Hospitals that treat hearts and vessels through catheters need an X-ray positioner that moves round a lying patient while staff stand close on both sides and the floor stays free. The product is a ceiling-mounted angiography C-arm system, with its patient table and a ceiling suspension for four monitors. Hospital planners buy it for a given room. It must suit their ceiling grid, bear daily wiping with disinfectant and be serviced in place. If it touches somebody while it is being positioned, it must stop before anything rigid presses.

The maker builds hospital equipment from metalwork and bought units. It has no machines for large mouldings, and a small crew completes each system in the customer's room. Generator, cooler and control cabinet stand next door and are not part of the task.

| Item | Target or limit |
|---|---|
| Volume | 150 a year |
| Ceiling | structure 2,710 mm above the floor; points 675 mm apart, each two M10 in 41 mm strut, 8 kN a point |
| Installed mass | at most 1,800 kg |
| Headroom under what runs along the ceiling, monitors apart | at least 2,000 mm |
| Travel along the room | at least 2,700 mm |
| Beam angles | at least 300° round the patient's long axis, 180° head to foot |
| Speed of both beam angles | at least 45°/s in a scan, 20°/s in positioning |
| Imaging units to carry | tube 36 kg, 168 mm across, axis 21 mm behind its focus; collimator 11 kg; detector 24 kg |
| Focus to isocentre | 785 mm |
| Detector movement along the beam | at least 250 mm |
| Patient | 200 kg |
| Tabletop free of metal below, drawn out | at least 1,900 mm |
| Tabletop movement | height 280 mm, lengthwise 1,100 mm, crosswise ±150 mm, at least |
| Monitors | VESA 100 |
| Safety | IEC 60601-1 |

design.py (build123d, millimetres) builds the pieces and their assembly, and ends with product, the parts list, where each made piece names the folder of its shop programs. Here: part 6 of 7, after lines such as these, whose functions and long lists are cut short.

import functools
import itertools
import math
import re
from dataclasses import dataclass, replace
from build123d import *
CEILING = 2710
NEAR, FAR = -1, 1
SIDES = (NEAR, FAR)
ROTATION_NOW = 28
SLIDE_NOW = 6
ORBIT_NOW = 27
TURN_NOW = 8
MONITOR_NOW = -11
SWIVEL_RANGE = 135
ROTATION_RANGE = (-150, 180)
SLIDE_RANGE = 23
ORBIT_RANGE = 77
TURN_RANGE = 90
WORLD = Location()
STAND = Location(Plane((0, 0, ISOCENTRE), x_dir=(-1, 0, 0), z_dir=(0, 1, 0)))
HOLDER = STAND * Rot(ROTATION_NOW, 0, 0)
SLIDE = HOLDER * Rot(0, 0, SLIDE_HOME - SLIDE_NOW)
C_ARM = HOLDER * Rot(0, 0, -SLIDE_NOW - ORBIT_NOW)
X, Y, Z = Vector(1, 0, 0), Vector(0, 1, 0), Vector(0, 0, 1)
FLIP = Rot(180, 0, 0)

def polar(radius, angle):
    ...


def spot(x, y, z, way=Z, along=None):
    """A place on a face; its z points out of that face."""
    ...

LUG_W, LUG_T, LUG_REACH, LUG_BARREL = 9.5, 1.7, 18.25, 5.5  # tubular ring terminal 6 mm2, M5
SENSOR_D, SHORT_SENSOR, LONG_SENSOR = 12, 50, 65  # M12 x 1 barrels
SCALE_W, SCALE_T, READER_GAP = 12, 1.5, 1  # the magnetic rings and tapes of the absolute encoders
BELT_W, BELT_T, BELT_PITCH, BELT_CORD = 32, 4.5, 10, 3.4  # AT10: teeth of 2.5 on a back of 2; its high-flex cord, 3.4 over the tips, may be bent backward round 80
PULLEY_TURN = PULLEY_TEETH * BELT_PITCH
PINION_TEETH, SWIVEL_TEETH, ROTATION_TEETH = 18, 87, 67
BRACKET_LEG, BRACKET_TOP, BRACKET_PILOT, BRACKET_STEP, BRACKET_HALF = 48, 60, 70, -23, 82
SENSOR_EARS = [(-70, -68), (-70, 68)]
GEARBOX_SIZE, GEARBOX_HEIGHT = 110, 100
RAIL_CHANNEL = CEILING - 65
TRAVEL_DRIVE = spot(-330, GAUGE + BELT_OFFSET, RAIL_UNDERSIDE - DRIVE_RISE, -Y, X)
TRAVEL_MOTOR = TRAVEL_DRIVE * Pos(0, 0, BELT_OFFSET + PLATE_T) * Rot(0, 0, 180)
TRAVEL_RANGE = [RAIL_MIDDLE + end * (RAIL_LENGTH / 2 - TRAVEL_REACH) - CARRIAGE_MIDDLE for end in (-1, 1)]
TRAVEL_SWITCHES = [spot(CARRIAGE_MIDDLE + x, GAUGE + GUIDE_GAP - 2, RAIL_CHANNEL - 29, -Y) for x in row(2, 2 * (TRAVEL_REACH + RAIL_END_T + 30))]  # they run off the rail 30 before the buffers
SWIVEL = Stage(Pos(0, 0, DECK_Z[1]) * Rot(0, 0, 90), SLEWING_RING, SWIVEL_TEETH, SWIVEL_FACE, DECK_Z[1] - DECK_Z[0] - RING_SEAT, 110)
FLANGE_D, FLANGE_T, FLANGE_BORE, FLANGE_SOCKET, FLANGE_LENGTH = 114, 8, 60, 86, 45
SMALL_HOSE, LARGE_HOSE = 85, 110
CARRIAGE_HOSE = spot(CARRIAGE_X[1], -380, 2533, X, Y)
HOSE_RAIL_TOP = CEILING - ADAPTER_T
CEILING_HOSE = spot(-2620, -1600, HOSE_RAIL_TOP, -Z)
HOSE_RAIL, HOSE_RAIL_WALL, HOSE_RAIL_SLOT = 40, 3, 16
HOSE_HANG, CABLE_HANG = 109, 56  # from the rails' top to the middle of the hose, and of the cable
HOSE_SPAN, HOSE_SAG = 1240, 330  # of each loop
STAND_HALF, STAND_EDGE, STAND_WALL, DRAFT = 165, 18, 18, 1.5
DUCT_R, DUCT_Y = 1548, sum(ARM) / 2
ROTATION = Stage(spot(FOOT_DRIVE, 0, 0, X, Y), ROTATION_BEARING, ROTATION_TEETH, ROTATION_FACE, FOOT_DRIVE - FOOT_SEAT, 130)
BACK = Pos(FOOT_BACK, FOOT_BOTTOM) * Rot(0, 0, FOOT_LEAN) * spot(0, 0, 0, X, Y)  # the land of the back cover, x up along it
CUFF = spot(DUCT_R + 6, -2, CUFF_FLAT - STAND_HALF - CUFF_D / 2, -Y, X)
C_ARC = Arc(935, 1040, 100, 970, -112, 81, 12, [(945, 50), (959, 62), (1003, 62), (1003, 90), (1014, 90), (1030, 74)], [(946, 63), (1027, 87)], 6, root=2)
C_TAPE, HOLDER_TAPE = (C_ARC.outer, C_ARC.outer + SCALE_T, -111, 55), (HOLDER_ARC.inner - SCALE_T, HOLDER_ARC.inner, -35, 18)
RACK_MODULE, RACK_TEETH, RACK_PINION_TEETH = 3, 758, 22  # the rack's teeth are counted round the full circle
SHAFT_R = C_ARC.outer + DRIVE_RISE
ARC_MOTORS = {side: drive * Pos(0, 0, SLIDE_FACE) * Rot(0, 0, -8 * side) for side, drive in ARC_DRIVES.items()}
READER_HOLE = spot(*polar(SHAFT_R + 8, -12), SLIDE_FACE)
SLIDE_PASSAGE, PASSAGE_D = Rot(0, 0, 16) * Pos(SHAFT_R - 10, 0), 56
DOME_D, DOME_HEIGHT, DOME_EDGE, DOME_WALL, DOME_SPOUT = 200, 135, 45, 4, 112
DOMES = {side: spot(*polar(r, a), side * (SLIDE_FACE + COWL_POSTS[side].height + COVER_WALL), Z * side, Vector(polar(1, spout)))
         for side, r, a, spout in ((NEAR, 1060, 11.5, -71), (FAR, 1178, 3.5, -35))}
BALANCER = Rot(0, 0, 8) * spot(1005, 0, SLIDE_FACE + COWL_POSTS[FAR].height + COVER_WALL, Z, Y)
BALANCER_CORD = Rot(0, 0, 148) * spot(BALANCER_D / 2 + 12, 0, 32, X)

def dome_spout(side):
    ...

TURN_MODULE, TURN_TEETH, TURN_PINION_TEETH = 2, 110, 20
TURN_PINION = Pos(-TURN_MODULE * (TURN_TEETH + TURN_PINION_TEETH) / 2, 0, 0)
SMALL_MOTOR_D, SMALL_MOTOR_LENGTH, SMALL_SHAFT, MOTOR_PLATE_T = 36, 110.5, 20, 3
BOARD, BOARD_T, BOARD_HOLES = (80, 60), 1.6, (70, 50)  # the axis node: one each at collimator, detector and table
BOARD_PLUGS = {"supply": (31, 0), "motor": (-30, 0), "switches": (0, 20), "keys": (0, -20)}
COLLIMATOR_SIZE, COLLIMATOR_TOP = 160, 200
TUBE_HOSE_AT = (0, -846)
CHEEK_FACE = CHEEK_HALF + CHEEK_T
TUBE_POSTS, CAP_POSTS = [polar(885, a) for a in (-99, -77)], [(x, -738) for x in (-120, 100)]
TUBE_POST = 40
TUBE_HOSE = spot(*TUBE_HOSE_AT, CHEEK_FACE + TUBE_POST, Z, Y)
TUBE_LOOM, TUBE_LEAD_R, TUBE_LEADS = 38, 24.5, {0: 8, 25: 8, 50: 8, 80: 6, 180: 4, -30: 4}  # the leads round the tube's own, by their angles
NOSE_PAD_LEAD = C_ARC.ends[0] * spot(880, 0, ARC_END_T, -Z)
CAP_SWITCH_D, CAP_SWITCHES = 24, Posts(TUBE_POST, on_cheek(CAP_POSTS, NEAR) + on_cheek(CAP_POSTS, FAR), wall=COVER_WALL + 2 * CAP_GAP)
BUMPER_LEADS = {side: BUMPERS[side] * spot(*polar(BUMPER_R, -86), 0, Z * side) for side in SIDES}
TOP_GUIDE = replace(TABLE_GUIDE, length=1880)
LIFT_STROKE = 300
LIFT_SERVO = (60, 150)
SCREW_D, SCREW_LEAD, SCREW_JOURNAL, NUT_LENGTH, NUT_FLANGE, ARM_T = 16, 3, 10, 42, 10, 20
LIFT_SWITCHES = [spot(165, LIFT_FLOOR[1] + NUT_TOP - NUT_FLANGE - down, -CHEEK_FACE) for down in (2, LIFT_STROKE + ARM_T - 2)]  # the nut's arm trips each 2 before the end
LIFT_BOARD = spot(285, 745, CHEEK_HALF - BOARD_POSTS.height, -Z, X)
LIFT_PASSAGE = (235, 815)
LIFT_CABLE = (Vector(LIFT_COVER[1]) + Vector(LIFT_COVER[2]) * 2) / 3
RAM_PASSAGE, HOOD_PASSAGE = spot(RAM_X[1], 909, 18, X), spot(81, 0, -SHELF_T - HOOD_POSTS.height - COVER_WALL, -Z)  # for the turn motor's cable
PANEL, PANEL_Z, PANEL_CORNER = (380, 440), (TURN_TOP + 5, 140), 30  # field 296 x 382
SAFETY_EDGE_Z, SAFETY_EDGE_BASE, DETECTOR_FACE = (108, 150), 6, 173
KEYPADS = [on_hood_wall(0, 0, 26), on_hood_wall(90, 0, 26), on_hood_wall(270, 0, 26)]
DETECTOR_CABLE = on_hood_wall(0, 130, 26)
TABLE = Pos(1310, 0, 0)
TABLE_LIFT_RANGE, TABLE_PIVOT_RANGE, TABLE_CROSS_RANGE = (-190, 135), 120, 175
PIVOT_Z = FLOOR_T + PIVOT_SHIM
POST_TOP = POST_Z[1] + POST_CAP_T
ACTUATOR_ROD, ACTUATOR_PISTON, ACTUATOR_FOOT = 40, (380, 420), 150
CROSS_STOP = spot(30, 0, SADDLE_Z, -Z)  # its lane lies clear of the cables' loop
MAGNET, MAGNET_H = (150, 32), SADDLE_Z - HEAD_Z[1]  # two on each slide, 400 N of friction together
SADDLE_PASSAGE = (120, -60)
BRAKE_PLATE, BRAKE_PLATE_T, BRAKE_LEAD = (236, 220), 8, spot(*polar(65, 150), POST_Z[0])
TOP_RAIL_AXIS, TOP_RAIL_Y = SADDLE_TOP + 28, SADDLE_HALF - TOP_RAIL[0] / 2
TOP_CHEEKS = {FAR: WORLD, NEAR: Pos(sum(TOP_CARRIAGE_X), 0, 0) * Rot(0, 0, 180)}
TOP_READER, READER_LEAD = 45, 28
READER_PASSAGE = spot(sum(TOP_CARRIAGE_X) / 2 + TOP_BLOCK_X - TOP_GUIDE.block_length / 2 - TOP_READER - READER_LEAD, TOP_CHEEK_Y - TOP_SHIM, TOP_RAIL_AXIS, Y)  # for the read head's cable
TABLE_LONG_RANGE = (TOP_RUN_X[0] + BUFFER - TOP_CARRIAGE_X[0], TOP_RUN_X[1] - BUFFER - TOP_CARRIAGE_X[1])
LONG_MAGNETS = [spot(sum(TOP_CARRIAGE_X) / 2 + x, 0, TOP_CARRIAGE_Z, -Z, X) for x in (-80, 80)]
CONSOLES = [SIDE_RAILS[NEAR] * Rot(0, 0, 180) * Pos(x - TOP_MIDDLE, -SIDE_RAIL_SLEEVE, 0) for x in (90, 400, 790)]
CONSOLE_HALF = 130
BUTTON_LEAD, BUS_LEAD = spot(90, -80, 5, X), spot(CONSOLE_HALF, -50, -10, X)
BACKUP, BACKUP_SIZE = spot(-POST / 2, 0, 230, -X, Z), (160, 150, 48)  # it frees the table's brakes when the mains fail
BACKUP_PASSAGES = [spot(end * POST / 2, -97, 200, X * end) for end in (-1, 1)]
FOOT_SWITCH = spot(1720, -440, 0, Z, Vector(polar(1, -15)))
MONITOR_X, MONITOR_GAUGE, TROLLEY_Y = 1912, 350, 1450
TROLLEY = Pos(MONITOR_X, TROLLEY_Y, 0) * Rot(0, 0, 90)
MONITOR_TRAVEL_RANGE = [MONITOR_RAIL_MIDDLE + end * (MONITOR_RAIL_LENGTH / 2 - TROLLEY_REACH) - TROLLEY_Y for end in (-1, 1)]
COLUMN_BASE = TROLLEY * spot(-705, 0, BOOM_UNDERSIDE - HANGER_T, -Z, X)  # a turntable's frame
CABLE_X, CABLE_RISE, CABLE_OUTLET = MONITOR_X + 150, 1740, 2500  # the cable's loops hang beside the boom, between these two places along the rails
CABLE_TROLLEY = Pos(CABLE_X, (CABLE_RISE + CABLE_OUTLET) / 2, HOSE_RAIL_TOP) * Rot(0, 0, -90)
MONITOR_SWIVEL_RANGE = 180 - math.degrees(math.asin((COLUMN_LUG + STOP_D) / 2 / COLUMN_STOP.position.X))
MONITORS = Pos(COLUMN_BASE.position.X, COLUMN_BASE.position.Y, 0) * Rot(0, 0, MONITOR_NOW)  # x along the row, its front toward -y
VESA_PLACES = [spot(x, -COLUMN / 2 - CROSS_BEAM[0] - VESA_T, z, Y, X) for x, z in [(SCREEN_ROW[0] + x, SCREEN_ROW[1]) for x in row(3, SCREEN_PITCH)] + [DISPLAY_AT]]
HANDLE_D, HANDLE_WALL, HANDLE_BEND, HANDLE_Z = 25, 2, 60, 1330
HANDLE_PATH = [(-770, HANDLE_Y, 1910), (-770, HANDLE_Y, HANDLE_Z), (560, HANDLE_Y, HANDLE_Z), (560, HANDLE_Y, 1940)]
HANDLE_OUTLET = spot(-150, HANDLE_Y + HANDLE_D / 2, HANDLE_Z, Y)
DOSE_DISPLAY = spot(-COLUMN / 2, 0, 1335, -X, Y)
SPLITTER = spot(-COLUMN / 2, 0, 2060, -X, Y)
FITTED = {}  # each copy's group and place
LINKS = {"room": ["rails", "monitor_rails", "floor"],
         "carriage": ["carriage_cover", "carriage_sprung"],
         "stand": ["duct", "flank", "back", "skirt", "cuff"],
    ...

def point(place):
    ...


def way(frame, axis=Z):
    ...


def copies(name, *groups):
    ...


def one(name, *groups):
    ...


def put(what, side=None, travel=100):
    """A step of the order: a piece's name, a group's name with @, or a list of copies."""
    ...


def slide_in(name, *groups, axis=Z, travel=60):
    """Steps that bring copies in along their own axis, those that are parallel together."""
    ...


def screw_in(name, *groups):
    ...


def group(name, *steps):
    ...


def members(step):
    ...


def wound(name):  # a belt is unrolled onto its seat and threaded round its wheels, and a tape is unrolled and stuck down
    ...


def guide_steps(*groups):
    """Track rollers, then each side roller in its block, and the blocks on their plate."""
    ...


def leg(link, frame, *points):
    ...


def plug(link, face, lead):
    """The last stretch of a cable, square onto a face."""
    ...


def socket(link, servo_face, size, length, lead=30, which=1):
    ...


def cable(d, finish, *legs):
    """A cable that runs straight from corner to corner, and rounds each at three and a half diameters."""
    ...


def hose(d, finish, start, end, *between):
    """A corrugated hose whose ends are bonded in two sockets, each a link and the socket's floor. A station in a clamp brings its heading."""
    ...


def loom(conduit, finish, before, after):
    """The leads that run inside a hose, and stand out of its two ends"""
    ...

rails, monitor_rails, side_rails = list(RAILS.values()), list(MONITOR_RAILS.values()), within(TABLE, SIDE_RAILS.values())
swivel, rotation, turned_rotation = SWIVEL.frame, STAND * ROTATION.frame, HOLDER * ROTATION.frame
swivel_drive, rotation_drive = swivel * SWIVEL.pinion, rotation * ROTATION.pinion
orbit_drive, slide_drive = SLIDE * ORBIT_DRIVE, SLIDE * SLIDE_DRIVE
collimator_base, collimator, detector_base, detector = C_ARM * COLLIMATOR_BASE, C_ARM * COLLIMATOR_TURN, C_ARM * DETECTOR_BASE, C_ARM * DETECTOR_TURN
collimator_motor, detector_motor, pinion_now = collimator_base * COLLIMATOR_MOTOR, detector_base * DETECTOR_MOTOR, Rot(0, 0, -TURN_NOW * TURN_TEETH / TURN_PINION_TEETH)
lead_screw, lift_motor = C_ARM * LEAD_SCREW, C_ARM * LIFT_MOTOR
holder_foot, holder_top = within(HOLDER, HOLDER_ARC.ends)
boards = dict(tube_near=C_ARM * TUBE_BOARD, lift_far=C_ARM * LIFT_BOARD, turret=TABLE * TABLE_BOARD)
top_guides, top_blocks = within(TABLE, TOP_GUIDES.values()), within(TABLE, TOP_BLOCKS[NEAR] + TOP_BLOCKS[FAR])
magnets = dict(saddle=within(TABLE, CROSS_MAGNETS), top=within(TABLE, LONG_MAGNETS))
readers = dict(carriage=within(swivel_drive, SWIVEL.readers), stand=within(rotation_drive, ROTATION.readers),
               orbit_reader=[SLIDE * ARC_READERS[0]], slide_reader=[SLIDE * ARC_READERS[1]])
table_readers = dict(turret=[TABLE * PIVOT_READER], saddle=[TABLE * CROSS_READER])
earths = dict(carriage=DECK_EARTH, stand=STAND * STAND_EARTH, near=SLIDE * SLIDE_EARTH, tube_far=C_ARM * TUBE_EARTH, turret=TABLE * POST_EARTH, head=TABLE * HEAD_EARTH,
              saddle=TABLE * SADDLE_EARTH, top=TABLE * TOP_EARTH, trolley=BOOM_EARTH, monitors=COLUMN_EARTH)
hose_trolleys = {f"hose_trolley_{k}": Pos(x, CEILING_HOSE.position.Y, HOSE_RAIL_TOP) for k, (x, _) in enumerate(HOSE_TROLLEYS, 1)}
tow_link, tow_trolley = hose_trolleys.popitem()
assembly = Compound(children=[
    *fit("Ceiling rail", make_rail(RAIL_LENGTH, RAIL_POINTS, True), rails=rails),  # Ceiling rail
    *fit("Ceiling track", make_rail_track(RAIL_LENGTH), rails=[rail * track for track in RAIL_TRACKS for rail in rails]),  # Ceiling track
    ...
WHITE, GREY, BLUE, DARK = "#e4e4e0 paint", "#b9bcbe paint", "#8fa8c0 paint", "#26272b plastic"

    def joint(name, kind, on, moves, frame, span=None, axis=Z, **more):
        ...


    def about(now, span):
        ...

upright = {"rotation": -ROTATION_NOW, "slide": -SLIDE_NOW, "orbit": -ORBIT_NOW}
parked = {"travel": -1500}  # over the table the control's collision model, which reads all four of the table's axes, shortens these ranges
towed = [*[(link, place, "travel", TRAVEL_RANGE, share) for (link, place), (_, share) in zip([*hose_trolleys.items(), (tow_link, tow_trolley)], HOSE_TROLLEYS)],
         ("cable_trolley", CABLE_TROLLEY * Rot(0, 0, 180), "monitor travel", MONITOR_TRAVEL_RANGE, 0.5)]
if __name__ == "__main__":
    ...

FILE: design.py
    joints = [
        joint("travel", "slide", "room", "carriage", Pos(0, 0, RAIL_CHANNEL), TRAVEL_RANGE, X, after=upright),
        joint("swivel", "hinge", "carriage", "stand", SWIVEL.ring, about(0, SWIVEL_RANGE)),
        joint("rotation", "hinge", "stand", "holder", STAND * ROTATION.ring, [end - ROTATION_NOW for end in ROTATION_RANGE]),
        joint("slide", "hinge", "holder", "slide", HOLDER, about(SLIDE_NOW, SLIDE_RANGE), -Z, after=parked),
        joint("orbit", "hinge", "slide", "c", HOLDER, about(ORBIT_NOW, ORBIT_RANGE), -Z, after=parked),
        joint("detector lift", "slide", "c", "ram", lead_screw, (-LIFT_STROKE, 0), after=parked),
        joint("detector turn", "hinge", "ram", "detector", detector_base, about(TURN_NOW, TURN_RANGE)),
        joint("collimator turn", "hinge", "c", "collimator", collimator_base, about(-TURN_NOW, TURN_RANGE)),
        joint("travel shaft", "hinge", "carriage", "travel_shaft", TRAVEL_DRIVE),
        joint("swivel pinion", "hinge", "carriage", "swivel_pinion", swivel_drive),
        joint("rotation pinion", "hinge", "stand", "rotation_pinion", rotation_drive),
        joint("slide shaft", "hinge", "slide", "slide_shaft", slide_drive),
        joint("orbit shaft", "hinge", "slide", "orbit_shaft", orbit_drive),
        joint("lift screw", "hinge", "c", "lift_screw", lead_screw),
        joint("lift motor", "hinge", "c", "lift_motor", lift_motor),
        joint("detector pinion", "hinge", "ram", "detector_pinion", detector_base * TURN_PINION),
        joint("collimator pinion", "hinge", "c", "collimator_pinion", collimator_base * TURN_PINION),
        joint("table pivot", "hinge", "room", "turret", TABLE * Pos(0, 0, PIVOT_Z), about(0, TABLE_PIVOT_RANGE), holds_by=["Pivot brake-1", "Pivot brake ring-1"]),
        joint("table height", "slide", "turret", "head", TABLE * Pos(0, 0, POST_TOP), TABLE_LIFT_RANGE, after=parked),
        joint("table cross", "slide", "head", "saddle", TABLE * Pos(CROSS_STOP.position), about(0, TABLE_CROSS_RANGE), Y, holds_by=["Brake magnet-2", "Head plate-1"]),
        joint("table long", "slide", "saddle", "top", TABLE * LONG_MAGNETS[0], TABLE_LONG_RANGE, X, after=parked, holds_by=["Brake magnet-3", "Brake bar-1"]),
        joint("monitor travel", "slide", "room", "trolley", TROLLEY * Pos(0, 0, RAIL_CHANNEL), MONITOR_TRAVEL_RANGE, X, holds_by=["Friction plunger-1", "Monitor rail-1"]),
        joint("monitor swivel", "hinge", "trolley", "monitors", COLUMN_BASE, about(-MONITOR_NOW, MONITOR_SWIVEL_RANGE), holds_by=["Friction plunger-2", "Column flange-1"]),
        *[joint(link.replace("_", " "), "slide", "room", link, place * Pos(0, 0, -HOSE_RAIL / 2), [end * share for end in span], X) for link, place, _, span, share in towed],
    ]

    def met(name, moving, fixed):
        """A slide's two stops: of the copies named, the pair that closes up at each end of its range."""
        entry = next(entry for entry in joints if entry["name"] == name)
        along = lambda copy: Vector(entry["axis"]).dot(FITTED[copy][1].position)
        return [{"joint": name, "at": end, "between": [pick(moving, key=along), pick(fixed, key=along)]} for end, pick in zip(entry["range"], (min, max))]

    def on_side(some, axis, beyond):
        return [copy for copy in some if FITTED[copy][1].position.dot(axis) > beyond]

    stops = [
        *met("travel", on_side(copies("Track roller", "carriage"), Y, 0), on_side(copies("Buffer", "rails"), Y, 0)),
        *met("monitor travel", on_side(copies("Track roller", "trolley"), X, MONITOR_X), on_side(copies("Buffer", "monitor_rails"), X, MONITOR_X)),
        *[{"joint": "table pivot", "at": end, "between": [one("Stop pin", "turret"), pin]} for end, pin in zip(about(0, TABLE_PIVOT_RANGE), copies("Stop pin", "floor"))],
        *[{"joint": "monitor swivel", "at": end, "between": ["Column flange-1", one("Stop pin", "trolley")]} for end in about(-MONITOR_NOW, MONITOR_SWIVEL_RANGE)],
        *met("table cross", copies("Stop pin", "saddle"), copies("Stop pin", "head")),
        *[{"joint": "table long", "at": end, "between": ["Top cheek-1", buffer]} for end, buffer in zip(TABLE_LONG_RANGE, on_side(copies("Buffer", "frame"), Y, 0))],
        *[{"joint": "table height", "at": end, "between": ["Actuator rod-1", "Table actuator-1"]} for end in TABLE_LIFT_RANGE],
        {"joint": "detector lift", "at": 0, "between": ["Lead nut-1", "Lead screw-1"]},
        {"joint": "detector lift", "at": -LIFT_STROKE, "between": ["Lead nut-1", "Bearing retainer-1"]},
    ]

    couples = [
        {"follows": "travel shaft", "drive": "travel", "ratio": -360 / PULLEY_TURN, "between": [one("Drive pulley", "travel_shaft"), "Travel belt-1"], "belt": "Travel loop-1"},
        {"follows": "swivel pinion", "drive": "swivel", "ratio": -SWIVEL_TEETH / PINION_TEETH, "between": ["Pinion-1", "Swivel gear-1"]},
        {"follows": "rotation pinion", "drive": "rotation", "ratio": -ROTATION_TEETH / PINION_TEETH, "between": ["Pinion-2", "Rotation gear-1"]},
        {"follows": "slide shaft", "drive": "slide", "ratio": RACK_TEETH / RACK_PINION_TEETH, "between": ["Rack pinion-2", "Rack-2"], "unit": True},
        {"follows": "orbit shaft", "drive": "orbit", "ratio": round(2 * math.pi * (C_ARC.outer + BELT_CORD) / PULLEY_TURN, 2), "between": [one("Drive pulley", "orbit_shaft"), "C belt-1"], "belt": "Orbit loop-2"},
        {"follows": "lift screw", "drive": "detector lift", "ratio": -360 / SCREW_LEAD, "between": ["Lead screw-1", "Lead nut-1"], "unit": True},
        {"follows": "lift motor", "drive": "lift screw", "between": ["Motor pulley-1", "Screw pulley-1"], "belt": "Lift belt-1"},
        *[{"follows": f"{name} pinion", "drive": f"{name} turn", "ratio": -TURN_TEETH / TURN_PINION_TEETH, "between": [one("Turn pinion", f"{name}_pinion"), one("Turn gear", name)]}
          for name in ("collimator", "detector")],
        *[{"follows": link.replace("_", " "), "drive": axis, "ratio": share, "cable": True} for link, _, axis, _, share in towed if link != tow_link],
    ]

    def drive(name, case, shaft, rated, peak, speed, brake=True):
        return {"joint": name, "by": [case, shaft], "rated": rated, "peak": peak, "speed": speed, "brake": brake}

    drives = [
        drive("travel", "Travel gear motor-1", "Travel hollow shaft-1", 1400, 1800, 250),  # 1.27 N m x 40 x 0.9 on a pulley of 200 a turn; the amplifier limits the peak
        drive("swivel", "Swivel gear motor-1", "Swivel motor shaft-1", 800, 1600, 10),  # 0.64 N m x 375 x 4.83 x 0.7
        drive("rotation", "Rotation gear motor-1", "Rotation motor shaft-1", 1500, 2400, 60),  # 4.8 N m x 100 x 3.72 x 0.87; it is set at 20, and a scan runs the motor at 3720 rpm
        drive("slide", "Slide gear motor-1", "Slide hollow shaft-1", 2050, 3500, 10),  # 1.27 N m x 55 x 34.5 x 0.9, at 3160 rpm
        drive("orbit", "Orbit gear motor-1", "Orbit hollow shaft-1", 1450, 3500, 54),  # 4.8 N m x 10 x 33 x 0.92
        drive("detector lift", "Lift motor-1", "Lift motor shaft-1", 1250, 3000, 100),  # 1.27 N m x 1.5 x 0.36 on a lead of 3
        drive("detector turn", "Turn gear motor-2", "Turn motor shaft-2", 15, 30, 60, False),  # 3 N m x 5.5 x 0.92
        drive("collimator turn", "Turn gear motor-1", "Turn motor shaft-1", 15, 30, 60, False),
        drive("table height", "Table actuator-1", "Actuator rod-1", 6000, 9000, 40),
    ]

    # The electrics. The cabinet stands in another room; its cables end at the two ceiling outlets and under the table's foot.
    # Rails, each behind its breaker in the cabinet:
    #   400 V three-phase, 3 kVA, from an uninterruptible supply that bears ten minutes of slow moves, to the servo amplifiers, through the two contactors of the stop loop;
    #   24 V 16 A for drives, through further poles of both contactors: the servos' brakes, and the bridges of the collimator's and the detector's node (J1.1, fused 4 A);
    #   24 V 10 A, not switched, for detector, collimator, sensors and those nodes' logic (J1.6, fused 4 A);
    #   24 V 5 A, not switched, through the backup supply on the table's post, for both rails of the table's node and for the consoles;
    #   230 V 2 A for the monitors; 125 kV, anode drive and coolant from generator and cooler to the tube.
    # The stop loop has no processor in it. The stop button's two contacts, the detector's safety edge, and the tube's guards in a chain (far bumper, two cap
    #   switches, nose pad, two cap switches, near bumper) each have cores of their own to the cabinet's safety relay. It drops both contactors:
    #   all nine drives lose their power, and their brakes close.
    # Backing off: the back-off button has two contacts and cores of its own to that relay. While it is held they bridge the guards, never the stop button,
    #   and the contactors close again. The amplifiers' safe direction and safe speed then allow only a way out, at a tenth of the speed: the detector
    #   back, the table down, or the axis that struck back along its path. When the guard is free the loop resets.
    # Freeing the patient by hand: the table's brakes are not in the stop loop. The release button opens the four magnets and the pivot's brake
    #   after any stop, and for half an hour without mains, so that the top is drawn out from under the detector and swung clear for resuscitation.
    # Each pedal of the foot switch has two contacts, with cores of their own to the generator.
    # Earth: carriage, stand, slide, C, table post, head, saddle, top, boom and monitor column each have a lug on a screw of its own.
    # Travel and swivel servos (2.8 and 1.6 A, three times that at peak), their brakes, encoders and switches: amplifiers 1 and 2, ceiling hose.
    # Rotation servo (9 A, 27 peak), brake and encoders: amplifier 3, by the ceiling hose and the swivel's bore, inside the stand.
    #   Swivel and rotation have two read heads on their rings, one for each channel of the monitor that ends their ranges.
    # Orbit and slide servos (9 and 2.8 A), brakes and encoders: amplifiers 4 and 5, by the duct and the near hose.
    #   A read head on the C's tape and one on the holder's are the second channel: they end the ranges, and show a belt that has slipped.
    # Tube, its guards and the collimator node: by the near hose, through the slide, and the far hose.
    #   The node drives the collimator's turn (J2, 3 A peak), and has the collimator on its bus (J3).
    # Three cables run on through the hollow C:
    #   to the lift servo (2.8 A) with its brake and encoder, from amplifier 6;
    #   to the detector node, which drives the detector's turn by a loop that follows the ram (J2), and reads limit switches (J3) and keypads (J4);
    #   to the spiral cable, with the detector's supply and data and the safety edge's cores.
    # Table node: its bridge releases the pivot's brake (1.9 A), its brake output the four magnets (0.3 A each), both on J2.
    #   The consoles, with the release button, and the read heads of pivot, cross and long slide are on its bus (J3). The actuator is on amplifier 7.
    # Monitors: the upper box on the column splits mains and video; the lower feeds the two warning lamps (24 V 2 W).
    # The cooler takes the tube's heat; the servos stand on their brakes between moves, and give theirs to the frames.
    # Where leads run together they are drawn as one cable
    BLACK, HOSE, LEAD, EARTH = "black rubber", "#8e9092 plastic", "#dcdcda plastic", "#9bb52a plastic"
    at_angle = lambda radius, angle, z: (*polar(radius, angle), z)
    in_hose = lambda flange: flange * Pos(0, 0, FLANGE_T)
    into = lambda link, flange: [(link, (flange * Pos(0, 0, FLANGE_LENGTH + 15)).position, -Vector(way(flange)))]
    in_dome = lambda side: SLIDE * DOMES[side] * dome_spout(side) * Pos(0, 0, -12)
    under_dome = lambda side: SLIDE * DOMES[side]
    hollow_servo = lambda motor, size: motor * spot(size / 2, 0, size / 2, X, Y)
    stage_servo = lambda drive, sign: drive * spot(sign * GEARBOX_SIZE / 2, 0, BRACKET_TOP + GEARBOX_HEIGHT / 2, X * sign, Y)
    terminal = lambda board, name: boards[board] * Pos(*BOARD_PLUGS[name], BOARD_T)
    lug = lambda at: leg(next(link for link, groups in LINKS.items() if at in (link, *groups)), earths[at], (LUG_REACH, 0, LUG_BARREL / 2), (LUG_REACH + 24, 0, LUG_BARREL / 2))
    read_head = lambda link, reader, length, lead: plug(link, reader * Pos(0, 0, length), lead)
    shifted = lambda corners, frame, aside: [(link, at + (frame * Pos(*aside)).position - frame.position) for link, at in corners]
    first_loop = [*[(tow_link, (tow_trolley * Pos(0, y, -HOSE_HANG)).position, -Y) for y in (40, -40)],
                  *leg(tow_link, tow_trolley, (-150, -270, -HOSE_HANG - HOSE_SAG / 3), (-HOSE_SPAN / 2, -170, -HOSE_HANG - HOSE_SAG))]
    festoon = [station for link, place in list(hose_trolleys.items())[::-1]
               for station in [*[(link, (place * Pos(x, 0, -HOSE_HANG)).position, -X) for x in (40, -40)], (link, (place * Pos(-HOSE_SPAN / 2, 0, -HOSE_HANG - HOSE_SAG)).position, -X)]]
    passage = SLIDE * SLIDE_PASSAGE
    to_passage = [*leg("slide", under_dome(NEAR), (70, 0, 65), (0, 0, 65), (0, 0, -45)), *leg("slide", passage, (0, 0, -212))]
    crossing = [*to_passage, *leg("slide", passage, (0, 0, 224)), *leg("slide", SLIDE, at_angle(1162, 15.1, 220), at_angle(1220, 9.5, 200)),
                *leg("slide", under_dome(FAR), (0, 0, -52), (0, 0, 58), (70, 0, 55))]
    tube_hose = C_ARM * Pos(*TUBE_HOSE_AT)
    spiral_start = C_ARM * spot(LIFT_CABLE.X - 12, LIFT_CABLE.Y + 9, 0, Vector(polar(1, -37.5)))
    panel_socket = detector * spot(PANEL[0] / 2, (DETECTOR_CABLE * Pos(0, 0, -28)).position.Y, (DETECTOR_CABLE * Pos(0, 0, -28)).position.Z, X)

    def through_c(at_hose, layer, along, z):
        """From the far hose into the C's hollow and out at the lift. layer: its place under the far cover; along, z: its place in the two holes."""
        skew = math.degrees(along / C_ARC.inner)
        return [*leg("c", tube_hose, (*polar(TUBE_LEAD_R, at_hose), 156), (*polar(TUBE_LEAD_R, at_hose), 106)),
                *leg("c", C_ARM, (170, -825, layer), (300 + along, -806, layer), (350 + along, -812, 50), at_angle(880, skew - 66, z), at_angle(985 - along, skew - 66, z),
                     *[at_angle(985 - along, a, z) for a in range(-56, 65, 12)], at_angle(985 - along, 69.5 - skew, z), at_angle(850, 69.5 - skew, z))]

    def guard_chain(side):
        """From a flank's bumper through its two cap switches to the nose's pad."""
        (front, y), (back, _), r, z = *CAP_POSTS, CAP_SWITCH_D / 2, side * (CHEEK_FACE + 7)
        return [cable(3, BLACK, plug("c", C_ARM * BUMPER_LEADS[side] * FLIP, 24)[::-1], leg("c", C_ARM, (150, -865, z), (150, -790, z), (back, -775, z), (back, y - r, z))),
                cable(3, BLACK, leg("c", C_ARM, (back - r, y, z + side * 5), (front + r, y, z + side * 5))),
                cable(3, BLACK, leg("c", C_ARM, (front, y - r, z), (front, -800, z), (-310, -824, z)), plug("c", C_ARM * NOSE_PAD_LEAD, 31))]

    def to_floor(x, y):
        """From the post's passage down through the pivot."""
        return [*leg("turret", TABLE, (70, 4 * y if abs(y) < 15 else math.copysign(60, y), 150), (x + 5, math.copysign(75, y), 150), (x, y, 35)), *leg("room", TABLE, (x, y, 0))]

    def across_slide(dx, dy):
        """From under the head plate, by a loop that follows the cross slide, up through the saddle."""
        return [*leg("head", TABLE, (220 + dx, -70 + dy, 740), (220 + dx, -70 + dy, 846 + dy), (225 + dx, 130 + dx, 846 + dy)),
                *leg("saddle", TABLE, (178 - dx, 130 + dx, 844), (178 - dx, SADDLE_PASSAGE[1] + dy, 844), (SADDLE_PASSAGE[0] + dx, SADDLE_PASSAGE[1] + dy, 844))]

    def up_to_saddle(name, dx, dy, z):
        """From the table's node, with slack inside the bellows, onto the saddle."""
        return [*plug("turret", terminal("turret", name), 30)[::-1], *leg("turret", TABLE, (168, -40 + dy, 400), (220 + dx, -70 + dy, 450), (220 + dx, -70 + dy, 520)),
                *leg("head", TABLE, (262, 100, 625)), *across_slide(dx, dy), *leg("saddle", TABLE, (SADDLE_PASSAGE[0] + dx, SADDLE_PASSAGE[1] + dy, z))]

    def along_top(z, inset, end=690):
        """The loop that follows the top, on the frame's floor."""
        return [*leg("saddle", TABLE, (200, -38 - inset, z), (900 - inset, -38 - inset, z)), *leg("top", TABLE, (900 - inset, inset - 104, z), (end, inset - 104, z))]

    sling = [("slide", (HOLDER * Pos(x, -835, 315)).position, Vector(way(HOLDER, -X))) for x in (410, 350)]
    ceiling_hose, near_hose, far_hose = hoses = [
        hose(SMALL_HOSE, "#3c3d40 plastic", ("carriage", in_hose(CARRIAGE_HOSE)), ("room", in_hose(CEILING_HOSE)),
             leg("carriage", WORLD, (880, -398, 2535), (1040, -560, 2530), (1100, -860, 2425), (1100, -1030, 2410), (1100, -1200, 2450), (1100, -1420, 2565)),
             first_loop, festoon, leg("room", Pos(CEILING_HOSE.position), (190, 0, -350)), into("room", CEILING_HOSE)),
        hose(LARGE_HOSE, HOSE, ("stand", STAND * CUFF * Pos(0, 0, 8)), ("slide", in_dome(NEAR)),
             leg("stand", WORLD, (-1554, -236, 900), (-1548, -248, 660), (-1480, -350, 420), (-1290, -550, 340), (-1110, -630, 530)), leg("slide", WORLD, (-1040, -530, 790))),
        hose(SMALL_HOSE, HOSE, ("slide", in_dome(FAR)), ("c", in_hose(C_ARM * TUBE_HOSE)),
             leg("slide", HOLDER, (1195, -680, 330), (1100, -855, 380), (930, -930, 400), (690, -885, 350)), sling, leg("slide", HOLDER, (80, -915, 300)),
             leg("c", HOLDER, (-330, -915, 370), (-540, -830, 400)), into("c", C_ARM * TUBE_HOSE)),
    ]
    into_dome = DOME_SPOUT - 82

    cables = [
        *hoses,
        loom(ceiling_hose, BLACK, 3, FLANGE_T + 6),  # on through the ceiling plate to the cabinet
        loom(near_hose, BLACK, 2, into_dome),
        loom(far_hose, BLACK, into_dome, 0),
        cable(SMALL_HOSE + 10, HOSE, [station[:2] for station in sling]),  # the balancer's sling, and its cord
        cable(3, LEAD, leg("slide", SLIDE * BALANCER * BALANCER_CORD, (0, 0, 0), (0, 0, 40)), leg("slide", HOLDER, (380, -835 + SMALL_HOSE / 2, 315))),
        # carriage and stand
        cable(40, BLACK, leg("carriage", WORLD, (765, -380, 2533), (600, -380, 2533), (400, -200, 2640), (0, -18, 2640)),
              leg("stand", STAND, (0, DUCT_Y, -18), (330, DUCT_Y - 8, -18), (480, DUCT_Y - 14, -187), (590, DUCT_Y - 27, -187), (900, DUCT_Y - 27, -187),
                  *[at_angle(DUCT_R - 27, a, -187) for a in (48, 42, 36, 30, 24, 18, 12)], at_angle(DUCT_R - 15, 5, -203), (DUCT_R, 20, -236), (DUCT_R, -8, -236))),
        cable(14, BLACK, leg("carriage", WORLD, (765, -362, 2545), (620, -362, 2545), (400, -150, 2640), (0, 22, 2640)),
              leg("stand", STAND, (0, DUCT_Y, 22), (905, DUCT_Y, 22), *[at_angle(DUCT_R, a, 110) for a in (42, 30, 18, 9)], (1556, -118, 110)),
              socket("stand", stage_servo(rotation_drive, -1), 100, 230, 54, -1)),
        cable(8, BLACK, leg("carriage", WORLD, (765, -362, 2522), (640, -362, 2522), (420, 100, 2680)),
              plug("carriage", stage_servo(swivel_drive, 1) * spot(0, 21, 120, Y), 52)),
        cable(8, BLACK, leg("carriage", WORLD, (765, -398, 2545), (660, -398, 2545), (400, -300, 2620), (-400, -200, 2620), (-570, 250, 2570)),
              socket("carriage", hollow_servo(TRAVEL_MOTOR, 80), 60, 150, 55, -1)),
        *[cable(4, BLACK, leg("carriage", WORLD, (765, -398, 2520), (690, -398, 2520), (400, -100, 2605), (0, 90, 2690)), read_head("carriage", reader, SHORT_SENSOR, 100)) for reader in readers["carriage"]],
        *[cable(4, BLACK, leg("carriage", WORLD, (765, -380, 2556), (700, -380, 2556), (640, -200, 2616)), read_head("carriage", switch, SHORT_SENSOR, 80)) for switch in TRAVEL_SWITCHES],
        *[cable(4, BLACK, leg("carriage", WORLD, (765, -366, 2554), (620, -366, 2554), (400, -150, 2651), (0, z, 2651)),
                leg("stand", STAND, (0, DUCT_Y + 10, z), (905, DUCT_Y + 10, z), *[at_angle(DUCT_R + 10, a, 88 + z) for a in (42, 30, 22)], at_angle(DUCT_R, 16, ear[1]), (1596, 260, ear[1])),
                read_head("stand", reader, SHORT_SENSOR, 18)) for reader, ear, z in zip(readers["stand"], SENSOR_EARS, (32, 37))],
        cable(4, EARTH, lug("carriage"), leg("carriage", WORLD, (150, -340, 2600), (340, -370, 2600), (640, -390, 2516), (765, -390, 2516))),
        cable(4, EARTH, lug("stand"), leg("stand", STAND, at_angle(DUCT_R - 20, 24, STAND_HALF + 4), at_angle(DUCT_R - 12, 26, 100), *[at_angle(DUCT_R - 12, a, 100) for a in (34, 42)],
                                          (900, DUCT_Y - 12, 10), (0, DUCT_Y - 12, 10)), leg("carriage", WORLD, (0, 10, 2628), (400, -150, 2628), (620, -374, 2556), (765, -374, 2556))),
        # slide
        *[cable(d, BLACK, shifted(crossing, passage, aside))  # two high-voltage cables, the controls, coolant out and back
          for d, aside in ((16, (-6, 10, 9)), (16, (10, 5, -9)), (14, (-1, -6, 0)), (10, (-14, -2, -10)), (10, (11, -9, 14)))],
        cable(4, EARTH, lug("near"), leg("slide", under_dome(NEAR), (0, -14, -50), (0, -14, 65), (60, -14, 65))),
        cable(10, BLACK, leg("slide", under_dome(NEAR), (60, 14, 65), (0, 14, 65), (0, 14, -50)), leg("slide", SLIDE, at_angle(975, 7, -215), at_angle(975, -10, -215), at_angle(990, -18, -215)),
              socket("slide", hollow_servo(SLIDE * ARC_MOTORS[NEAR], 100), 98, 230, 42, -1)),
        cable(8, BLACK, shifted([*to_passage, *leg("slide", passage, (0, 0, 185))], passage, (-10, -16, 0)), leg("slide", SLIDE, at_angle(1035, 14, 190), at_angle(1035, 0, 217)),
              socket("slide", hollow_servo(SLIDE * ARC_MOTORS[FAR], 80), 60, 150, 45)),
        cable(4, BLACK, shifted([*to_passage, *leg("slide", passage, (0, 0, 190))], passage, (0, -19, 0)), leg("slide", SLIDE, at_angle(1025, 14, 182), at_angle(1020, 0, 182), at_angle(1020, -8, 182)),
              leg("slide", SLIDE * READER_HOLE, (0, 0, 23)), read_head("slide", readers["orbit_reader"][0], SHORT_SENSOR, SHAFT_R + 8 - C_TAPE[1] - READER_GAP - SHORT_SENSOR)),
        cable(4, BLACK, shifted([*to_passage, *leg("slide", passage, (0, 0, -20))], passage, (-18, 8, 0)), leg("slide", SLIDE, at_angle(1072, 11.5, -10)), read_head("slide", readers["slide_reader"][0], SHORT_SENSOR, 28)),
        # C
        cable(TUBE_LOOM, BLACK, plug("c", tube_hose * Pos(0, 0, CHEEK_FACE), TUBE_POST + 10)),
        cable(4, EARTH, lug("tube_far"), leg("c", tube_hose, (-TUBE_LEAD_R, 0, 118), (-TUBE_LEAD_R, 0, 156))),
        cable(8, BLACK, through_c(0, 108, 5, -3), leg("c", C_ARM, (LIFT_BOARD.position.X + 30, 745, 20)), plug("c", terminal("lift_far", "supply"), 40)[1:]),
        cable(8, BLACK, through_c(25, 117, -5, -3), socket("c", lift_motor, *LIFT_SERVO, 50)),
        cable(8, BLACK, through_c(50, 126, 0, 5.5), leg("c", C_ARM, (310, 680, 0)), plug("c", spiral_start * FLIP, 40)),
        cable(6, BLACK, leg("c", tube_hose, (*polar(TUBE_LEAD_R, 80), 156), (*polar(TUBE_LEAD_R, 80), 106)), leg("c", C_ARM, (170, -810, 106), (310, -830, 106), (310, -830, -126), (220, -815, -126)), plug("c", terminal("tube_near", "supply"), 24)),
        cable(4, BLACK, leg("c", tube_hose, (*polar(TUBE_LEAD_R, -30), 156), (*polar(TUBE_LEAD_R, -30), 102)), leg("c", C_ARM, (75, -852, 102)), plug("c", C_ARM * BUMPER_LEADS[FAR] * FLIP, 30)),
        *[link for side in SIDES for link in guard_chain(side)],
        cable(4, BLACK, plug("c", terminal("tube_near", "motor"), 18)[::-1], leg("c", C_ARM, (0, -805, -122), (-30, -795, -103), (-30, -700, -103), (-40, -680, -122), (-130, -560, -110), (-130, -520, -60)),
              plug("c", collimator_motor * FLIP * Pos(0, 0, SMALL_MOTOR_LENGTH), 26)),
        cable(4, BLACK, plug("c", terminal("tube_near", "switches"), 18)[::-1], leg("c", C_ARM, (30, -805, -122), (10, -795, -103), (10, -700, -103), (10, -680, -125)),
              leg("c", C_ARM, (10, -650, -120), (125, -650, -100), (125, -605, -100), (0, -605, -115)),  # a free loop, which pays out as the collimator turns
              plug("collimator", collimator * spot(0, COLLIMATOR_SIZE / 2, 130, Y), 22)),
        cable(4, BLACK, plug("c", terminal("lift_far", "motor"), 25)[::-1], leg("c", C_ARM, (225, 790, 55), (210, 790, 55), (210, 728, 55)),
              leg("ram", C_ARM, (172, 728, 55), (172, 909, 55), (150, 909, 22)), leg("ram", C_ARM * RAM_PASSAGE, (0, 0, 15), (0, 0, -29)),
              leg("ram", detector_base * HOOD_PASSAGE, (0, 0, 70), (0, 0, -16)), leg("ram", detector_motor, (SMALL_MOTOR_D / 2, 0, -40))),
        *[cable(4, BLACK, plug("c", terminal("lift_far", "switches"), 30)[::-1], leg("c", C_ARM, (*LIFT_PASSAGE, 0), (*LIFT_PASSAGE, -108.5)), plug("c", C_ARM * switch * FLIP, 12.5)) for switch in LIFT_SWITCHES],
        cable(3, BLACK, plug("c", terminal("lift_far", "keys"), 35)[::-1], leg("c", C_ARM, (305, 660, 20)), plug("c", spiral_start * Pos(0, 6) * FLIP, 25)),
        hose(18, DARK, ("c", spiral_start), ("detector", panel_socket),  # a spiral cable that stretches with lift and turn, drawn smooth
             leg("c", C_ARM, (385, 580, 0), (425, 515, 35), (385, 462, 110)), leg("detector", detector * DETECTOR_CABLE, (0, 0, 50), (0, 0, 0))),
        cable(3, BLACK, plug("detector", panel_socket * Pos(0, 0, 0), 14)[::-1], leg("detector", detector, (PANEL[0] / 2 + 10, 90, SAFETY_EDGE_Z[0]))),
        *[cable(3, BLACK, plug("detector", panel_socket, 14)[::-1], leg("detector", detector, *[(x, y, 70) for x, y in corners]), plug("detector", detector * keypad * FLIP, 16))
          for keypad, corners in zip(KEYPADS, ([], [(203, 200), (170, 233)], [(203, -200), (170, -233)]))],
        # table
        cable(10, BLACK, plug("turret", terminal("turret", "supply"), 38)[::-1], leg("turret", TABLE, (176, 60, 150)), to_floor(0, 18)),
        cable(8, BLACK, leg("room", TABLE, (16, 8, 0)), leg("turret", TABLE, (16, 8, 35), (22, 70, 140), (50, 80, 200), (50, 80, 375)), socket("turret", TABLE * spot(76, 0, ACTUATOR_FOOT), 70, 190, 42)),
        cable(4, EARTH, lug("turret"), leg("turret", TABLE, (160, 60, 200), (160, 55, 156), (70, 55, 156), (-10, 75, 156), (-10, 14, 35)), leg("room", TABLE, (-10, 14, 0))),
        cable(5, BLACK, plug("turret", TABLE * BRAKE_LEAD, 40)[::-1], leg("turret", TABLE, (-50, 66, 144), (166, 66, 144)), plug("turret", terminal("turret", "motor"), 28)),
        cable(4, BLACK, read_head("turret", table_readers["turret"][0], LONG_SENSOR, 30)[::-1], leg("turret", TABLE, (-110, 190, 122), (120, 190, 122), (165, 100, 200)), plug("turret", terminal("turret", "switches"), 26)),
        cable(8, DARK, leg("room", FOOT_SWITCH, (-150, 110, 30), (-150, 150, 30), (-60, 260, 5)), leg("room", TABLE, (420, -50, 5), (350, 0, 50)), leg("turret", TABLE, (260, 0, 110), (154, 0, 110), (154, -55, 150), (70, -55, 150)),
              to_floor(0, -18)[1:]),
        cable(6, BLACK, leg("turret", TABLE * BACKUP, (40, -75, 28), (40, -97, 28), (-30, -97, 28)), leg("turret", TABLE * BACKUP_PASSAGES[1], (0, 0, 42)), plug("turret", terminal("turret", "supply"), 34)),
        cable(7, LEAD, leg("saddle", TABLE * CONSOLES[-1] * BUTTON_LEAD, (0, 0, 11)), leg("saddle", TABLE * CONSOLES[-1], (165, -80, 5), (165, -80, -520)),
              leg("room", TABLE, (920, -280, 120), (860, -200, 8), (470, -90, 8), (350, -40, 60)),
              leg("turret", TABLE, (260, -40, 110), (156, -40, 110), (156, -65, 150), (70, -65, 150)), to_floor(14, -15)[1:]),
        cable(8, LEAD, plug("saddle", TABLE * CONSOLES[-1] * spot(-40, -95, -45, -Z), 480)[::-1], leg("room", TABLE, (820, -330, 150), (780, -260, 8), (520, -60, 8), (370, 40, 60)),
              leg("turret", TABLE, (260, 40, 110), (156, 40, 110)), plug("turret", terminal("turret", "switches"), 30)),
        *[cable(7, LEAD, leg("saddle", TABLE * CONSOLES[0] * lead, (0, 0, start)), leg("saddle", TABLE * CONSOLES[1], (-CONSOLE_HALF, lead.position.Y, lead.position.Z)))
          for lead, start in ((BUTTON_LEAD, 11), (BUS_LEAD, 0))],
        *[cable(7, LEAD, leg("saddle", TABLE * CONSOLES[1] * lead, (0, 0, start), (0, 0, down - lead.position.X)), leg("saddle", TABLE * CONSOLES[1], (down, lead.position.Y, 80 - drop)),
                leg("saddle", TABLE * CONSOLES[2], *[(x, lead.position.Y, z) for x, z in ((up - 110, -drop), (up, 80 - drop), (up, -45))]))
          for lead, start, down, up, drop in ((BUTTON_LEAD, 11, 200, 60, 560), (BUS_LEAD, 0, 170, -60, 530))],
        cable(6, BLACK, up_to_saddle("motor", -4, 0, 892), along_top(892, 0), leg("top", TABLE, (690, -40, 900)), plug("top", magnets["top"][0] * spot(0, MAGNET[1] / 2, 20, Y), 22)),
        cable(4, BLACK, up_to_saddle("switches", 3, 4, TOP_RAIL_AXIS), along_top(TOP_RAIL_AXIS, 0, (TOP_CHEEKS[NEAR] * READER_PASSAGE).position.X),
              plug("top", top_blocks[0] * spot(TOP_GUIDE.block_length / 2 + TOP_READER, 0, 25, X), READER_LEAD)),
        cable(4, BLACK, leg("saddle", TABLE, (182, -26, 844)), plug("saddle", magnets["saddle"][0] * spot(-MAGNET[0] / 2, 0, 14, -X), 25)),
        cable(4, BLACK, leg("saddle", magnets["saddle"][0], (0, -MAGNET[1] / 2, 19)), leg("saddle", magnets["saddle"][1], (0, MAGNET[1] / 2, 19))),
        cable(4, BLACK, leg("top", magnets["top"][0], (MAGNET[0] / 2, 0, 19)), leg("top", magnets["top"][1], (-MAGNET[0] / 2, 0, 19))),
        cable(4, BLACK, read_head("saddle", table_readers["saddle"][0], LONG_SENSOR, 16)[::-1], leg("saddle", TABLE, (150, -50, 900))),
        cable(4, EARTH, lug("turret"), leg("turret", TABLE, (165, 40, 270), (168, -34, 400), (222, -75, 450), (222, -75, 520)), leg("head", TABLE, (262, 100, 615), (222, -75, 730), (222, -75, 780)), lug("head")[::-1]),
        cable(4, EARTH, lug("head"), leg("head", TABLE, (223, -110, 772), (223, -75, 772)), across_slide(3, -5)[1:], leg("saddle", TABLE, (SADDLE_PASSAGE[0] + 3, SADDLE_PASSAGE[1] - 5, 885)), lug("saddle")[::-1]),
        cable(4, EARTH, lug("saddle"), leg("saddle", TABLE, (140, -80, 882)), along_top(882, 4), lug("top")[::-1]),
        # monitors
        cable(16, LEAD, leg("room", WORLD, (CABLE_X, CABLE_OUTLET, CEILING), (CABLE_X, CABLE_OUTLET, 2000)),
              leg("cable_trolley", CABLE_TROLLEY, (-110, 0, 2000 - HOSE_RAIL_TOP), (-110, 0, -CABLE_HANG), (110, 0, -CABLE_HANG), (110, 0, 1930 - HOSE_RAIL_TOP)),
              leg("trolley", WORLD, (CABLE_X, CABLE_RISE, 1930), (CABLE_X, CABLE_RISE, 2640), (MONITOR_X, TROLLEY_Y + 100, 2640), (MONITOR_X, TROLLEY_Y + 100, 2430),
                  (MONITOR_X, COLUMN_BASE.position.Y, 2430)), leg("monitors", MONITORS, (0, 0, 2300), (17, 0, 2262), (17, 0, 2200), (-150, 0, 2200), (-150, 0, 2105))),
        cable(4, EARTH, lug("trolley"), leg("trolley", WORLD, (MONITOR_X, TROLLEY_Y + 92, 2560))),
        *[cable(6, LEAD, leg("monitors", MONITORS, (-90 - 40 * k, 28, 2060), (-90 - 40 * k, 70, 2060)), plug("monitors", MONITORS * place * Pos(90, -60), 144)) for k, place in enumerate(VESA_PLACES[::-1])],
        cable(6, LEAD, leg("monitors", MONITORS * SPLITTER, (0, 45, 15)), leg("monitors", MONITORS * DOSE_DISPLAY, (0, -45, 15))),
        cable(4, EARTH, lug("monitors"), plug("monitors", MONITORS * SPLITTER * spot(0, -45, 160, -Y), 150)),
        *[cable(3, BLACK, leg("monitors", MONITORS, (x, y, z - 20), (x, y, HANDLE_Z + 35), (x - math.copysign(35, x), y, HANDLE_Z)), plug("monitors", MONITORS * HANDLE_OUTLET * Pos(0, 0, 2) * FLIP, 14.5))
          for x, y, z in (HANDLE_PATH[0], HANDLE_PATH[-1])],
    ]

    near, far, out, ray = way(HOLDER, -Z), way(HOLDER), way(HOLDER, X), way(C_ARM, Y)
    against = lambda side: [-c for c in side]

    def unit(*names):
        return [one(*name) if isinstance(name, tuple) else one(name) for name in names]

    def one_by_one(name, *groups, axis=Z, travel=60):
        return [put([copy], way(FITTED[copy][1], axis), travel) for copy in copies(name, *groups)]

    def belt_steps(name, link):
        return [wound(name), *slide_in("Belt clamp", link, travel=20), *screw_in("Belt clamp screw", link)]

    def buffered(plates, buffers, travel=50):
        """End plates, each with its buffers screwed in first."""
        steps, each_has = [], len(buffers) // len(plates)
        for k, plate in enumerate(plates):
            own = buffers[k * each_has:(k + 1) * each_has]
            inward = way(FITTED[own[0]][1])
            steps += [group(plate, put([plate]), put(own, inward, 20)), put("@" + plate, against(inward), travel)]
        return steps

    def shaft_group(link, shaft, wheel, travel):
        """Keys and wheels; the motor's key goes in last."""
        keys, across_shaft = copies("Key", link), way(FITTED[shaft][1], X)
        wheels = [put([copy], way(FITTED[copy][1], -Z if wheel == "Rack pinion" or link == "travel_shaft" else Z), travel) for copy in copies(wheel, link)]
        return group(link, put([shaft]), put(keys[:-1], across_shaft, 15), wheels, slide_in("Set screw", link, travel=25), put(keys[-1:], across_shaft, 15))

    def reader_steps(*groups):
        return [*slide_in("Encoder reader", *groups, travel=45), *slide_in("Table reader", *groups, travel=65), *slide_in("Reader nut", *groups, travel=25)]

    def stage_steps(name, link, frame):
        back = way(frame)
        return [group(f"{name} drive", put(unit(f"{name} gear motor", f"{name} motor shaft")), put(copies("Drive bracket", link), against(back), 70),
                      put(copies("Pinion", f"{name.lower()}_pinion"), against(back), 60), put(copies("Encoder reader", link), back, 40), put(copies("Reader nut", link), back, 45)),
                put(f"@{name} drive", back, 250), *screw_in("Drive bracket screw", link)]

    def cover_steps(cover, standoffs, link, side, travel=150):
        return [*screw_in(standoffs, link), put(cover, side, travel), *screw_in("Cover screw", link), *screw_in("Duct screw", link)]

    def earth_steps(link):
        return [*slide_in("Earth lug", link, travel=15), *screw_in("Earth screw", link)]

    def track_steps(arc):
        return [step for name in ("side", "inner", "outer") for step in [put([track], near if (HOLDER.inverse() * FITTED[track][1]).position.Z < 0 else far, 40) for track in copies(f"{arc} {name} track")]]

    def lining_steps(name, frames):
        return [put([track], way(rail, -Y), 60) for track, rail in zip(copies(name), itertools.cycle(frames))]

    def board_steps(link):
        return [*screw_in("Board standoff", link), *slide_in("Node board", link, travel=20), *screw_in("Board screw", link)]

    def slide_side(link, plate):
        inward = far if link == "near" else near
        return [group(f"{link} bar", put(copies("Roller bar", f"{link}_bar")), guide_steps(f"{link}_bar"), screw_in("Bar block screw", f"{link}_bar")),
                put(plate), put(f"@{link} bar", inward), *screw_in("Roller bar screw", link), *slide_in("C roller", link, travel=75), *guide_steps(link), *screw_in("Roller block screw", link),
                *slide_in("Roller nut", link, travel=20), *slide_in("Flange bearing", link), *screw_in("Flange bearing screw", link), *slide_in("Bundle gland", link), *screw_in("Gland screw", link)]

    def cowl_steps(link, cowl, dome, standoffs, side):
        return [group(link, put(cowl), put(dome, side)), *cover_steps("@" + link, standoffs, link, side)]

    def turntable_steps(link, base, load):
        toward = way(FITTED[one(load)][1])
        return [put(unit(("Turn outer ring", base), ("Turn inner ring", link))), put(copies("Turn shim", link), toward, 20), put(copies("Turn gear", link), toward, 20),
                *screw_in("Short ring screw", link), *screw_in("Turn stop pin", link), put(load, toward), *screw_in("Load screw", link)]

    def turn_motor_steps(link, base, length, frame):
        shaft = way(FITTED[one("Motor plate", base)][1])
        return [group(f"{link} motor", put(unit(("Turn gear motor", base), ("Turn motor shaft", f"{link}_pinion"))), put(copies("Motor plate", base), shaft, 30),
                      screw_in("Turn motor screw", base), put(copies("Turn pinion", f"{link}_pinion"), shaft, 30)),
                put(f"{length} motor sleeve", way(frame), 50), put(f"@{link} motor", way(frame), 170), *screw_in(f"{length} motor plate screw")]

    def swung(step, angle):
        """It is brought in so many degrees further up the holder, and run along that to its place."""
        return {**step, "turn": {"at": point(HOLDER), "axis": far, "angle": angle}}

    def mouth_step(plate, angle):
        return swung(put([plate], way(HOLDER * Rot(0, 0, angle) * HOLDER.inverse() * FITTED[plate][1], X), 420), angle)

    def top_rail_group(name, side):
        own = lambda piece: [copy for copy in copies(piece, "frame") if FITTED[copy][1].position.Y * side > 0]
        return [group(name, put(name), put(own("Top guide rail"), Y * -side), put(own("Table rail screw"), Y * -side, 30)), put("@" + name, Z)]

    def bracket_group(link):
        return group(f"{link} guide", put(copies("Guide bracket", link)), slide_in("Lift block", link, axis=-Z, travel=30), screw_in("Lift guide screw", link))

    front = way(MONITORS, -Y)
    near_stop, far_stop = [[pin] for pin in copies("Stop pin", "head")]
    saddle = group("saddle", put("Saddle"), slide_in("Table guide block", "saddle", axis=-Z), screw_in("Table block screw", "saddle"), screw_in("Stop pin", "saddle"),
                   slide_in("Brake magnet", "saddle"), screw_in("Magnet screw", "saddle"), reader_steps("saddle"), earth_steps("saddle"),
                   top_rail_group("Near top rail", NEAR), top_rail_group("Far top rail", FAR), screw_in("Frame screw"),
                   put("Front frame floor", -Z), put("Rear frame floor", -Z), screw_in("Frame floor screw"))
    run_across = {copy: [0, TABLE_CROSS_RANGE / 2, 0] for copy in members(saddle)}
    order = group(
        "all",
        # the ceiling rails; carriage, stand and swivel drive are built on the floor, and run into them together
        put("Ceiling rail"), screw_in("Ceiling screw", "rails"), lining_steps("Ceiling track", rails),
        group("carriage", put("Carriage deck"), put("Carriage beam", Z), put(["Carriage side-1"], Y), put(["Carriage side-2"], -Y),
              put("Carriage head end", -X), put("Carriage foot end", X), put(copies("Hose flange", "carriage"), X), screw_in("Hose flange screw", "carriage"), slide_in("Large dowel", "carriage", travel=20),
              guide_steps("carriage", "carriage_sprung"), screw_in("Roller block screw", "carriage"), slide_in("Shoulder screw", "carriage_sprung", travel=35),
              screw_in("Travel idler"), put("Travel limit switch", -Y, 40), slide_in("Switch nut", "carriage", travel=40), earth_steps("carriage"),
              put(unit("Travel gear motor", "Travel hollow shaft"), -Y), slide_in("Gear motor screw", "carriage", travel=300),
              shaft_group("travel_shaft", "Travel shaft-1", "Drive pulley", 60), put("@travel_shaft", Y, 150),
              put(unit("Slewing outer ring", "Slewing inner ring"), -Z), screw_in("Slewing ring screw"),
              group("stand", put("Stand"), slide_in("Dowel", travel=20), slide_in("Large dowel", "stand", travel=20), slide_in("Pinion bearing", travel=250), earth_steps("stand")), put("@stand", -Z),
              put("Swivel spacer", Z), put("Swivel gear", Z), screw_in("Swivel gear screw"), put("Swivel encoder ring", Z), stage_steps("Swivel", "carriage", swivel)),
        put("@carriage", X, 3000), wound("Travel loop"), belt_steps("Travel belt", "rails"), buffered(copies("Rail end", "rails"), copies("Buffer", "rails")), screw_in("Rail end screw", "rails"),
        put("Carriage head cover", -X, 650), put("Carriage foot cover", X, 850), screw_in("Carriage cover screw"),
        group("tow arm", put("Tow arm"), slide_in("Tow arm plug", travel=20)), put("@tow arm", -X), screw_in("Tow arm screw"),
        group("hose rail", put(["Hose rail-1", *copies("Hose trolley"), "Tow trolley-1"]), put("Ceiling plate", Z), put(copies("Adapter plate", "room"), Z), slide_in("Hose rail screw", "room", travel=60),
              put(copies("Hose flange", "room"), -Z), screw_in("Hose flange screw", "room")),
        put("@hose rail", -Y, 90), screw_in("Ceiling plate screw", "room"),
        # the holder on the rotation axis
        put(unit(("Large outer ring", "stand"), ("Large inner ring", "holder")), against(out)), screw_in("Bearing ring screw", "stand"),

        group("holder", put("Holder"), track_steps("Holder"), wound("Holder tape"), put(["Rack-1"], near), put(["Rack-2"], far), screw_in("Rack screw"),
              buffered(copies("Holder top plate"), copies("Buffer", "holder_top")), buffered(copies("Holder foot plate"), copies("Buffer", "holder_foot")), screw_in("Holder end screw"),
              slide_in("Cover bracket", "holder_foot", axis=X), screw_in("Cover bracket screw", "holder_foot"), put("Holder nose", way(holder_foot)), screw_in("Nose screw"),
              slide_in("Large dowel", "holder", travel=20), put("Hub", out), screw_in("Hub screw"), slide_in("Deflector cone"), slide_in("Deflector rod"), slide_in("Set screw", "holder", travel=15)),
        put("@holder", against(out), 150), put("Rotation spacer", out, 250), put("Rotation gear", out, 250), screw_in("Rotation gear screw"), put("Rotation encoder ring", out, 250),
        stage_steps("Rotation", "stand", rotation),
        # the slide, built round the holder and the C
        group("far side", slide_side("far", "Far slide plate"), put("Tie rod", near), screw_in("Tie rod screw", "far"), put("Idler roller", near), screw_in("Idler screw", "far"),
              put(unit("Slide gear motor", "Slide hollow shaft"), far), screw_in("Gear motor screw", "far"), reader_steps("orbit_reader"),
              shaft_group("orbit_shaft", "Arc shaft-1", "Drive pulley", 200), put("@orbit_shaft", near, 400)),
        swung(put("@far side", far, 450), -12), reader_steps("slide_reader"), shaft_group("slide_shaft", "Slide shaft-1", "Rack pinion", 200), put("@slide_shaft", near, 450),
        group("c", put("C"), track_steps("C"),
              buffered(copies("C end plate"), copies("Buffer", "c")), screw_in("C end screw"), wound("C tape"), slide_in("Foot bar"), screw_in("Foot bar screw")),
        put("@c", near, 400), wound("Orbit loop"), belt_steps("C belt", "c"),
        group("near side", slide_side("near", "Near slide plate"), earth_steps("near")), put("@near side", near, 200), screw_in("Tie rod screw", "near"), screw_in("Idler screw", "near"),
        put(unit("Orbit gear motor", "Orbit hollow shaft"), near), screw_in("Gear motor screw", "near"), mouth_step("Mouth plate-1", -22), mouth_step("Mouth plate-2", 32), screw_in("Mouth plate screw"),
        # the detector end
        group("far lift cheek", put(copies("Lift cheek", "lift_far")), board_steps("lift_far"), bracket_group("lift_far"), put("@lift_far guide", near), screw_in("Guide bracket screw", "lift_far"),
              group("lift drive", put("Lift floor"), put("Support bearing", ray, 30), put("Bearing retainer", ray, 30), screw_in("Retainer screw"),
                    group("lead screw", put(unit("Lead screw", "Lead nut")), put("Nut arm", against(ray), 400), screw_in("Flange screw", "ram")), put("@lead screw", ray, 60), slide_in("Lock nut", travel=30),
                    put(unit("Lift motor", "Lift motor shaft"), ray), screw_in("Lift motor screw"), put("Screw pulley", against(ray), 40), slide_in("Pulley set screw", "lift_screw", travel=30),
                    put("Motor pulley", against(ray), 40), slide_in("Pulley set screw", "lift_motor", travel=30), wound("Lift belt")),
              put("@lift drive", near, 200), screw_in("Cross plate screw", "lift_far")),
        put("@far lift cheek", against(ray), 100), screw_in("Cheek screw", "lift_far"),
        group("near lift cheek", put(copies("Lift cheek", "lift_near")), put("Lift limit switch", near, 70), slide_in("Switch nut", "lift_near"),
              bracket_group("lift_near"), put("@lift_near guide", far), screw_in("Guide bracket screw", "lift_near")),
        put("@near lift cheek", near), screw_in("Cheek screw", "lift_near"), screw_in("Cross plate screw", "lift_near"),
        group("ram", put("Lift ram"), slide_in("Lift rail"), screw_in("Lift guide screw", "ram"), put("Detector shelf", against(ray)), screw_in("Sunk plate screw", "ram"), screw_in("Turn stop pin", "ram"),
              turn_motor_steps("detector", "ram", "Short", detector_base), put("Gear guard", way(C_ARM, X)), put("Bellows angle", way(C_ARM, X)), screw_in("Gear guard screw")),
        put("@ram", against(ray), 460), screw_in("Sunk plate screw", "arm"),
        group("detector", turntable_steps("detector", "ram", "Flat detector"), put("Safety edge", against(ray)),
              put("Detector hood", ray), put("Detector guard", against(ray)), slide_in("Keypad", travel=20)),
        put("@detector", against(ray)), screw_in("Shelf ring screw"), cover_steps("Shelf hood", "Standoff 25", "hood", ray, 160),
        cover_steps("Ram cover", "Standoff 25", "ram_cover", way(C_ARM, -X), 100), put("Lift bellows", near, 220),
        cover_steps("Near lift cover", "Standoff 15", "lift_near", near, 600), cover_steps("Far lift cover", "Standoff 15", "lift_far", far),
        screw_in("Lift hood standoff"), put("Lift hood", way(C_ARM, -X), 100), screw_in("Lift hood screw"),
        # the tube end
        group("far tube cheek", put(copies("Tube cheek", "tube_far")), earth_steps("tube_far"), put("Flange sleeve", far, 50), put(copies("Hose flange", "tube_far"), far),
              screw_in("Tube flange screw"), put("Strain relief", far, 60)),
        put("@far tube cheek", far), screw_in("Cheek screw", "tube_far"),
        group("tube", put("Tube mount"), screw_in("Turn stop pin", "tube_end"), group("collimator", turntable_steps("collimator", "tube_end", "Collimator")), put("@collimator", ray), screw_in("Long ring screw", "tube_end"),
              group("tube and cone", put("X-ray tube"), put("Port cone", ray), screw_in("Port cone screw")), put("@tube and cone", against(ray)),
              screw_in("Sunk plate screw", "tube_end"), turn_motor_steps("collimator", "tube_end", "Long", collimator_base)),
        put("@tube", near, 250), screw_in("Cross plate screw", "tube_far"),
        put(copies("Tube cheek", "tube_near"), near), screw_in("Cheek screw", "tube_near"), screw_in("Cross plate screw", "tube_near"), board_steps("tube_near"),
        # the covers
        screw_in("Standoff 40"), put("Far tube cover", far, 200), put("Near tube cover", near, 150), put("Far tube bumper", far), put("Tube bumper", near), slide_in("Bumper screw", travel=60),
        slide_in("Nose pad"), cover_steps("Collimator cap", "Cap switch", "tube_cap", ray, 320),
        cowl_steps("near_cowl", "Near cowl", "Near hose dome", "Standoff 110", near), screw_in("Standoff 90", "balancer"),
        cowl_steps("far_cowl", "Far cowl", "Far hose dome", "Standoff 90", far), put("Hose balancer", far), screw_in("Balancer screw"),
        cover_steps("Lobe cover", "Standoff 20", "lobe", near),
        put("Hose cuff", -Y), screw_in("Hose cuff screw"), cover_steps("Duct cover", "Standoff 50", "duct", -Y), cover_steps("Flank cover", "Standoff 20", "flank", Y),
        cover_steps("Back cover", "Standoff 50", "back", way(STAND * BACK)),
        slide_in("Cover bracket", "skirt", axis=X), screw_in("Cover bracket screw", "skirt"), put("Swivel cover", X, 550), screw_in("Skirt screw", "skirt"),
        # the table
        put("Floor plate", Z), put("Pivot shim", Z), put("Pivot encoder ring", Z), screw_in("Stop pin", "floor"),
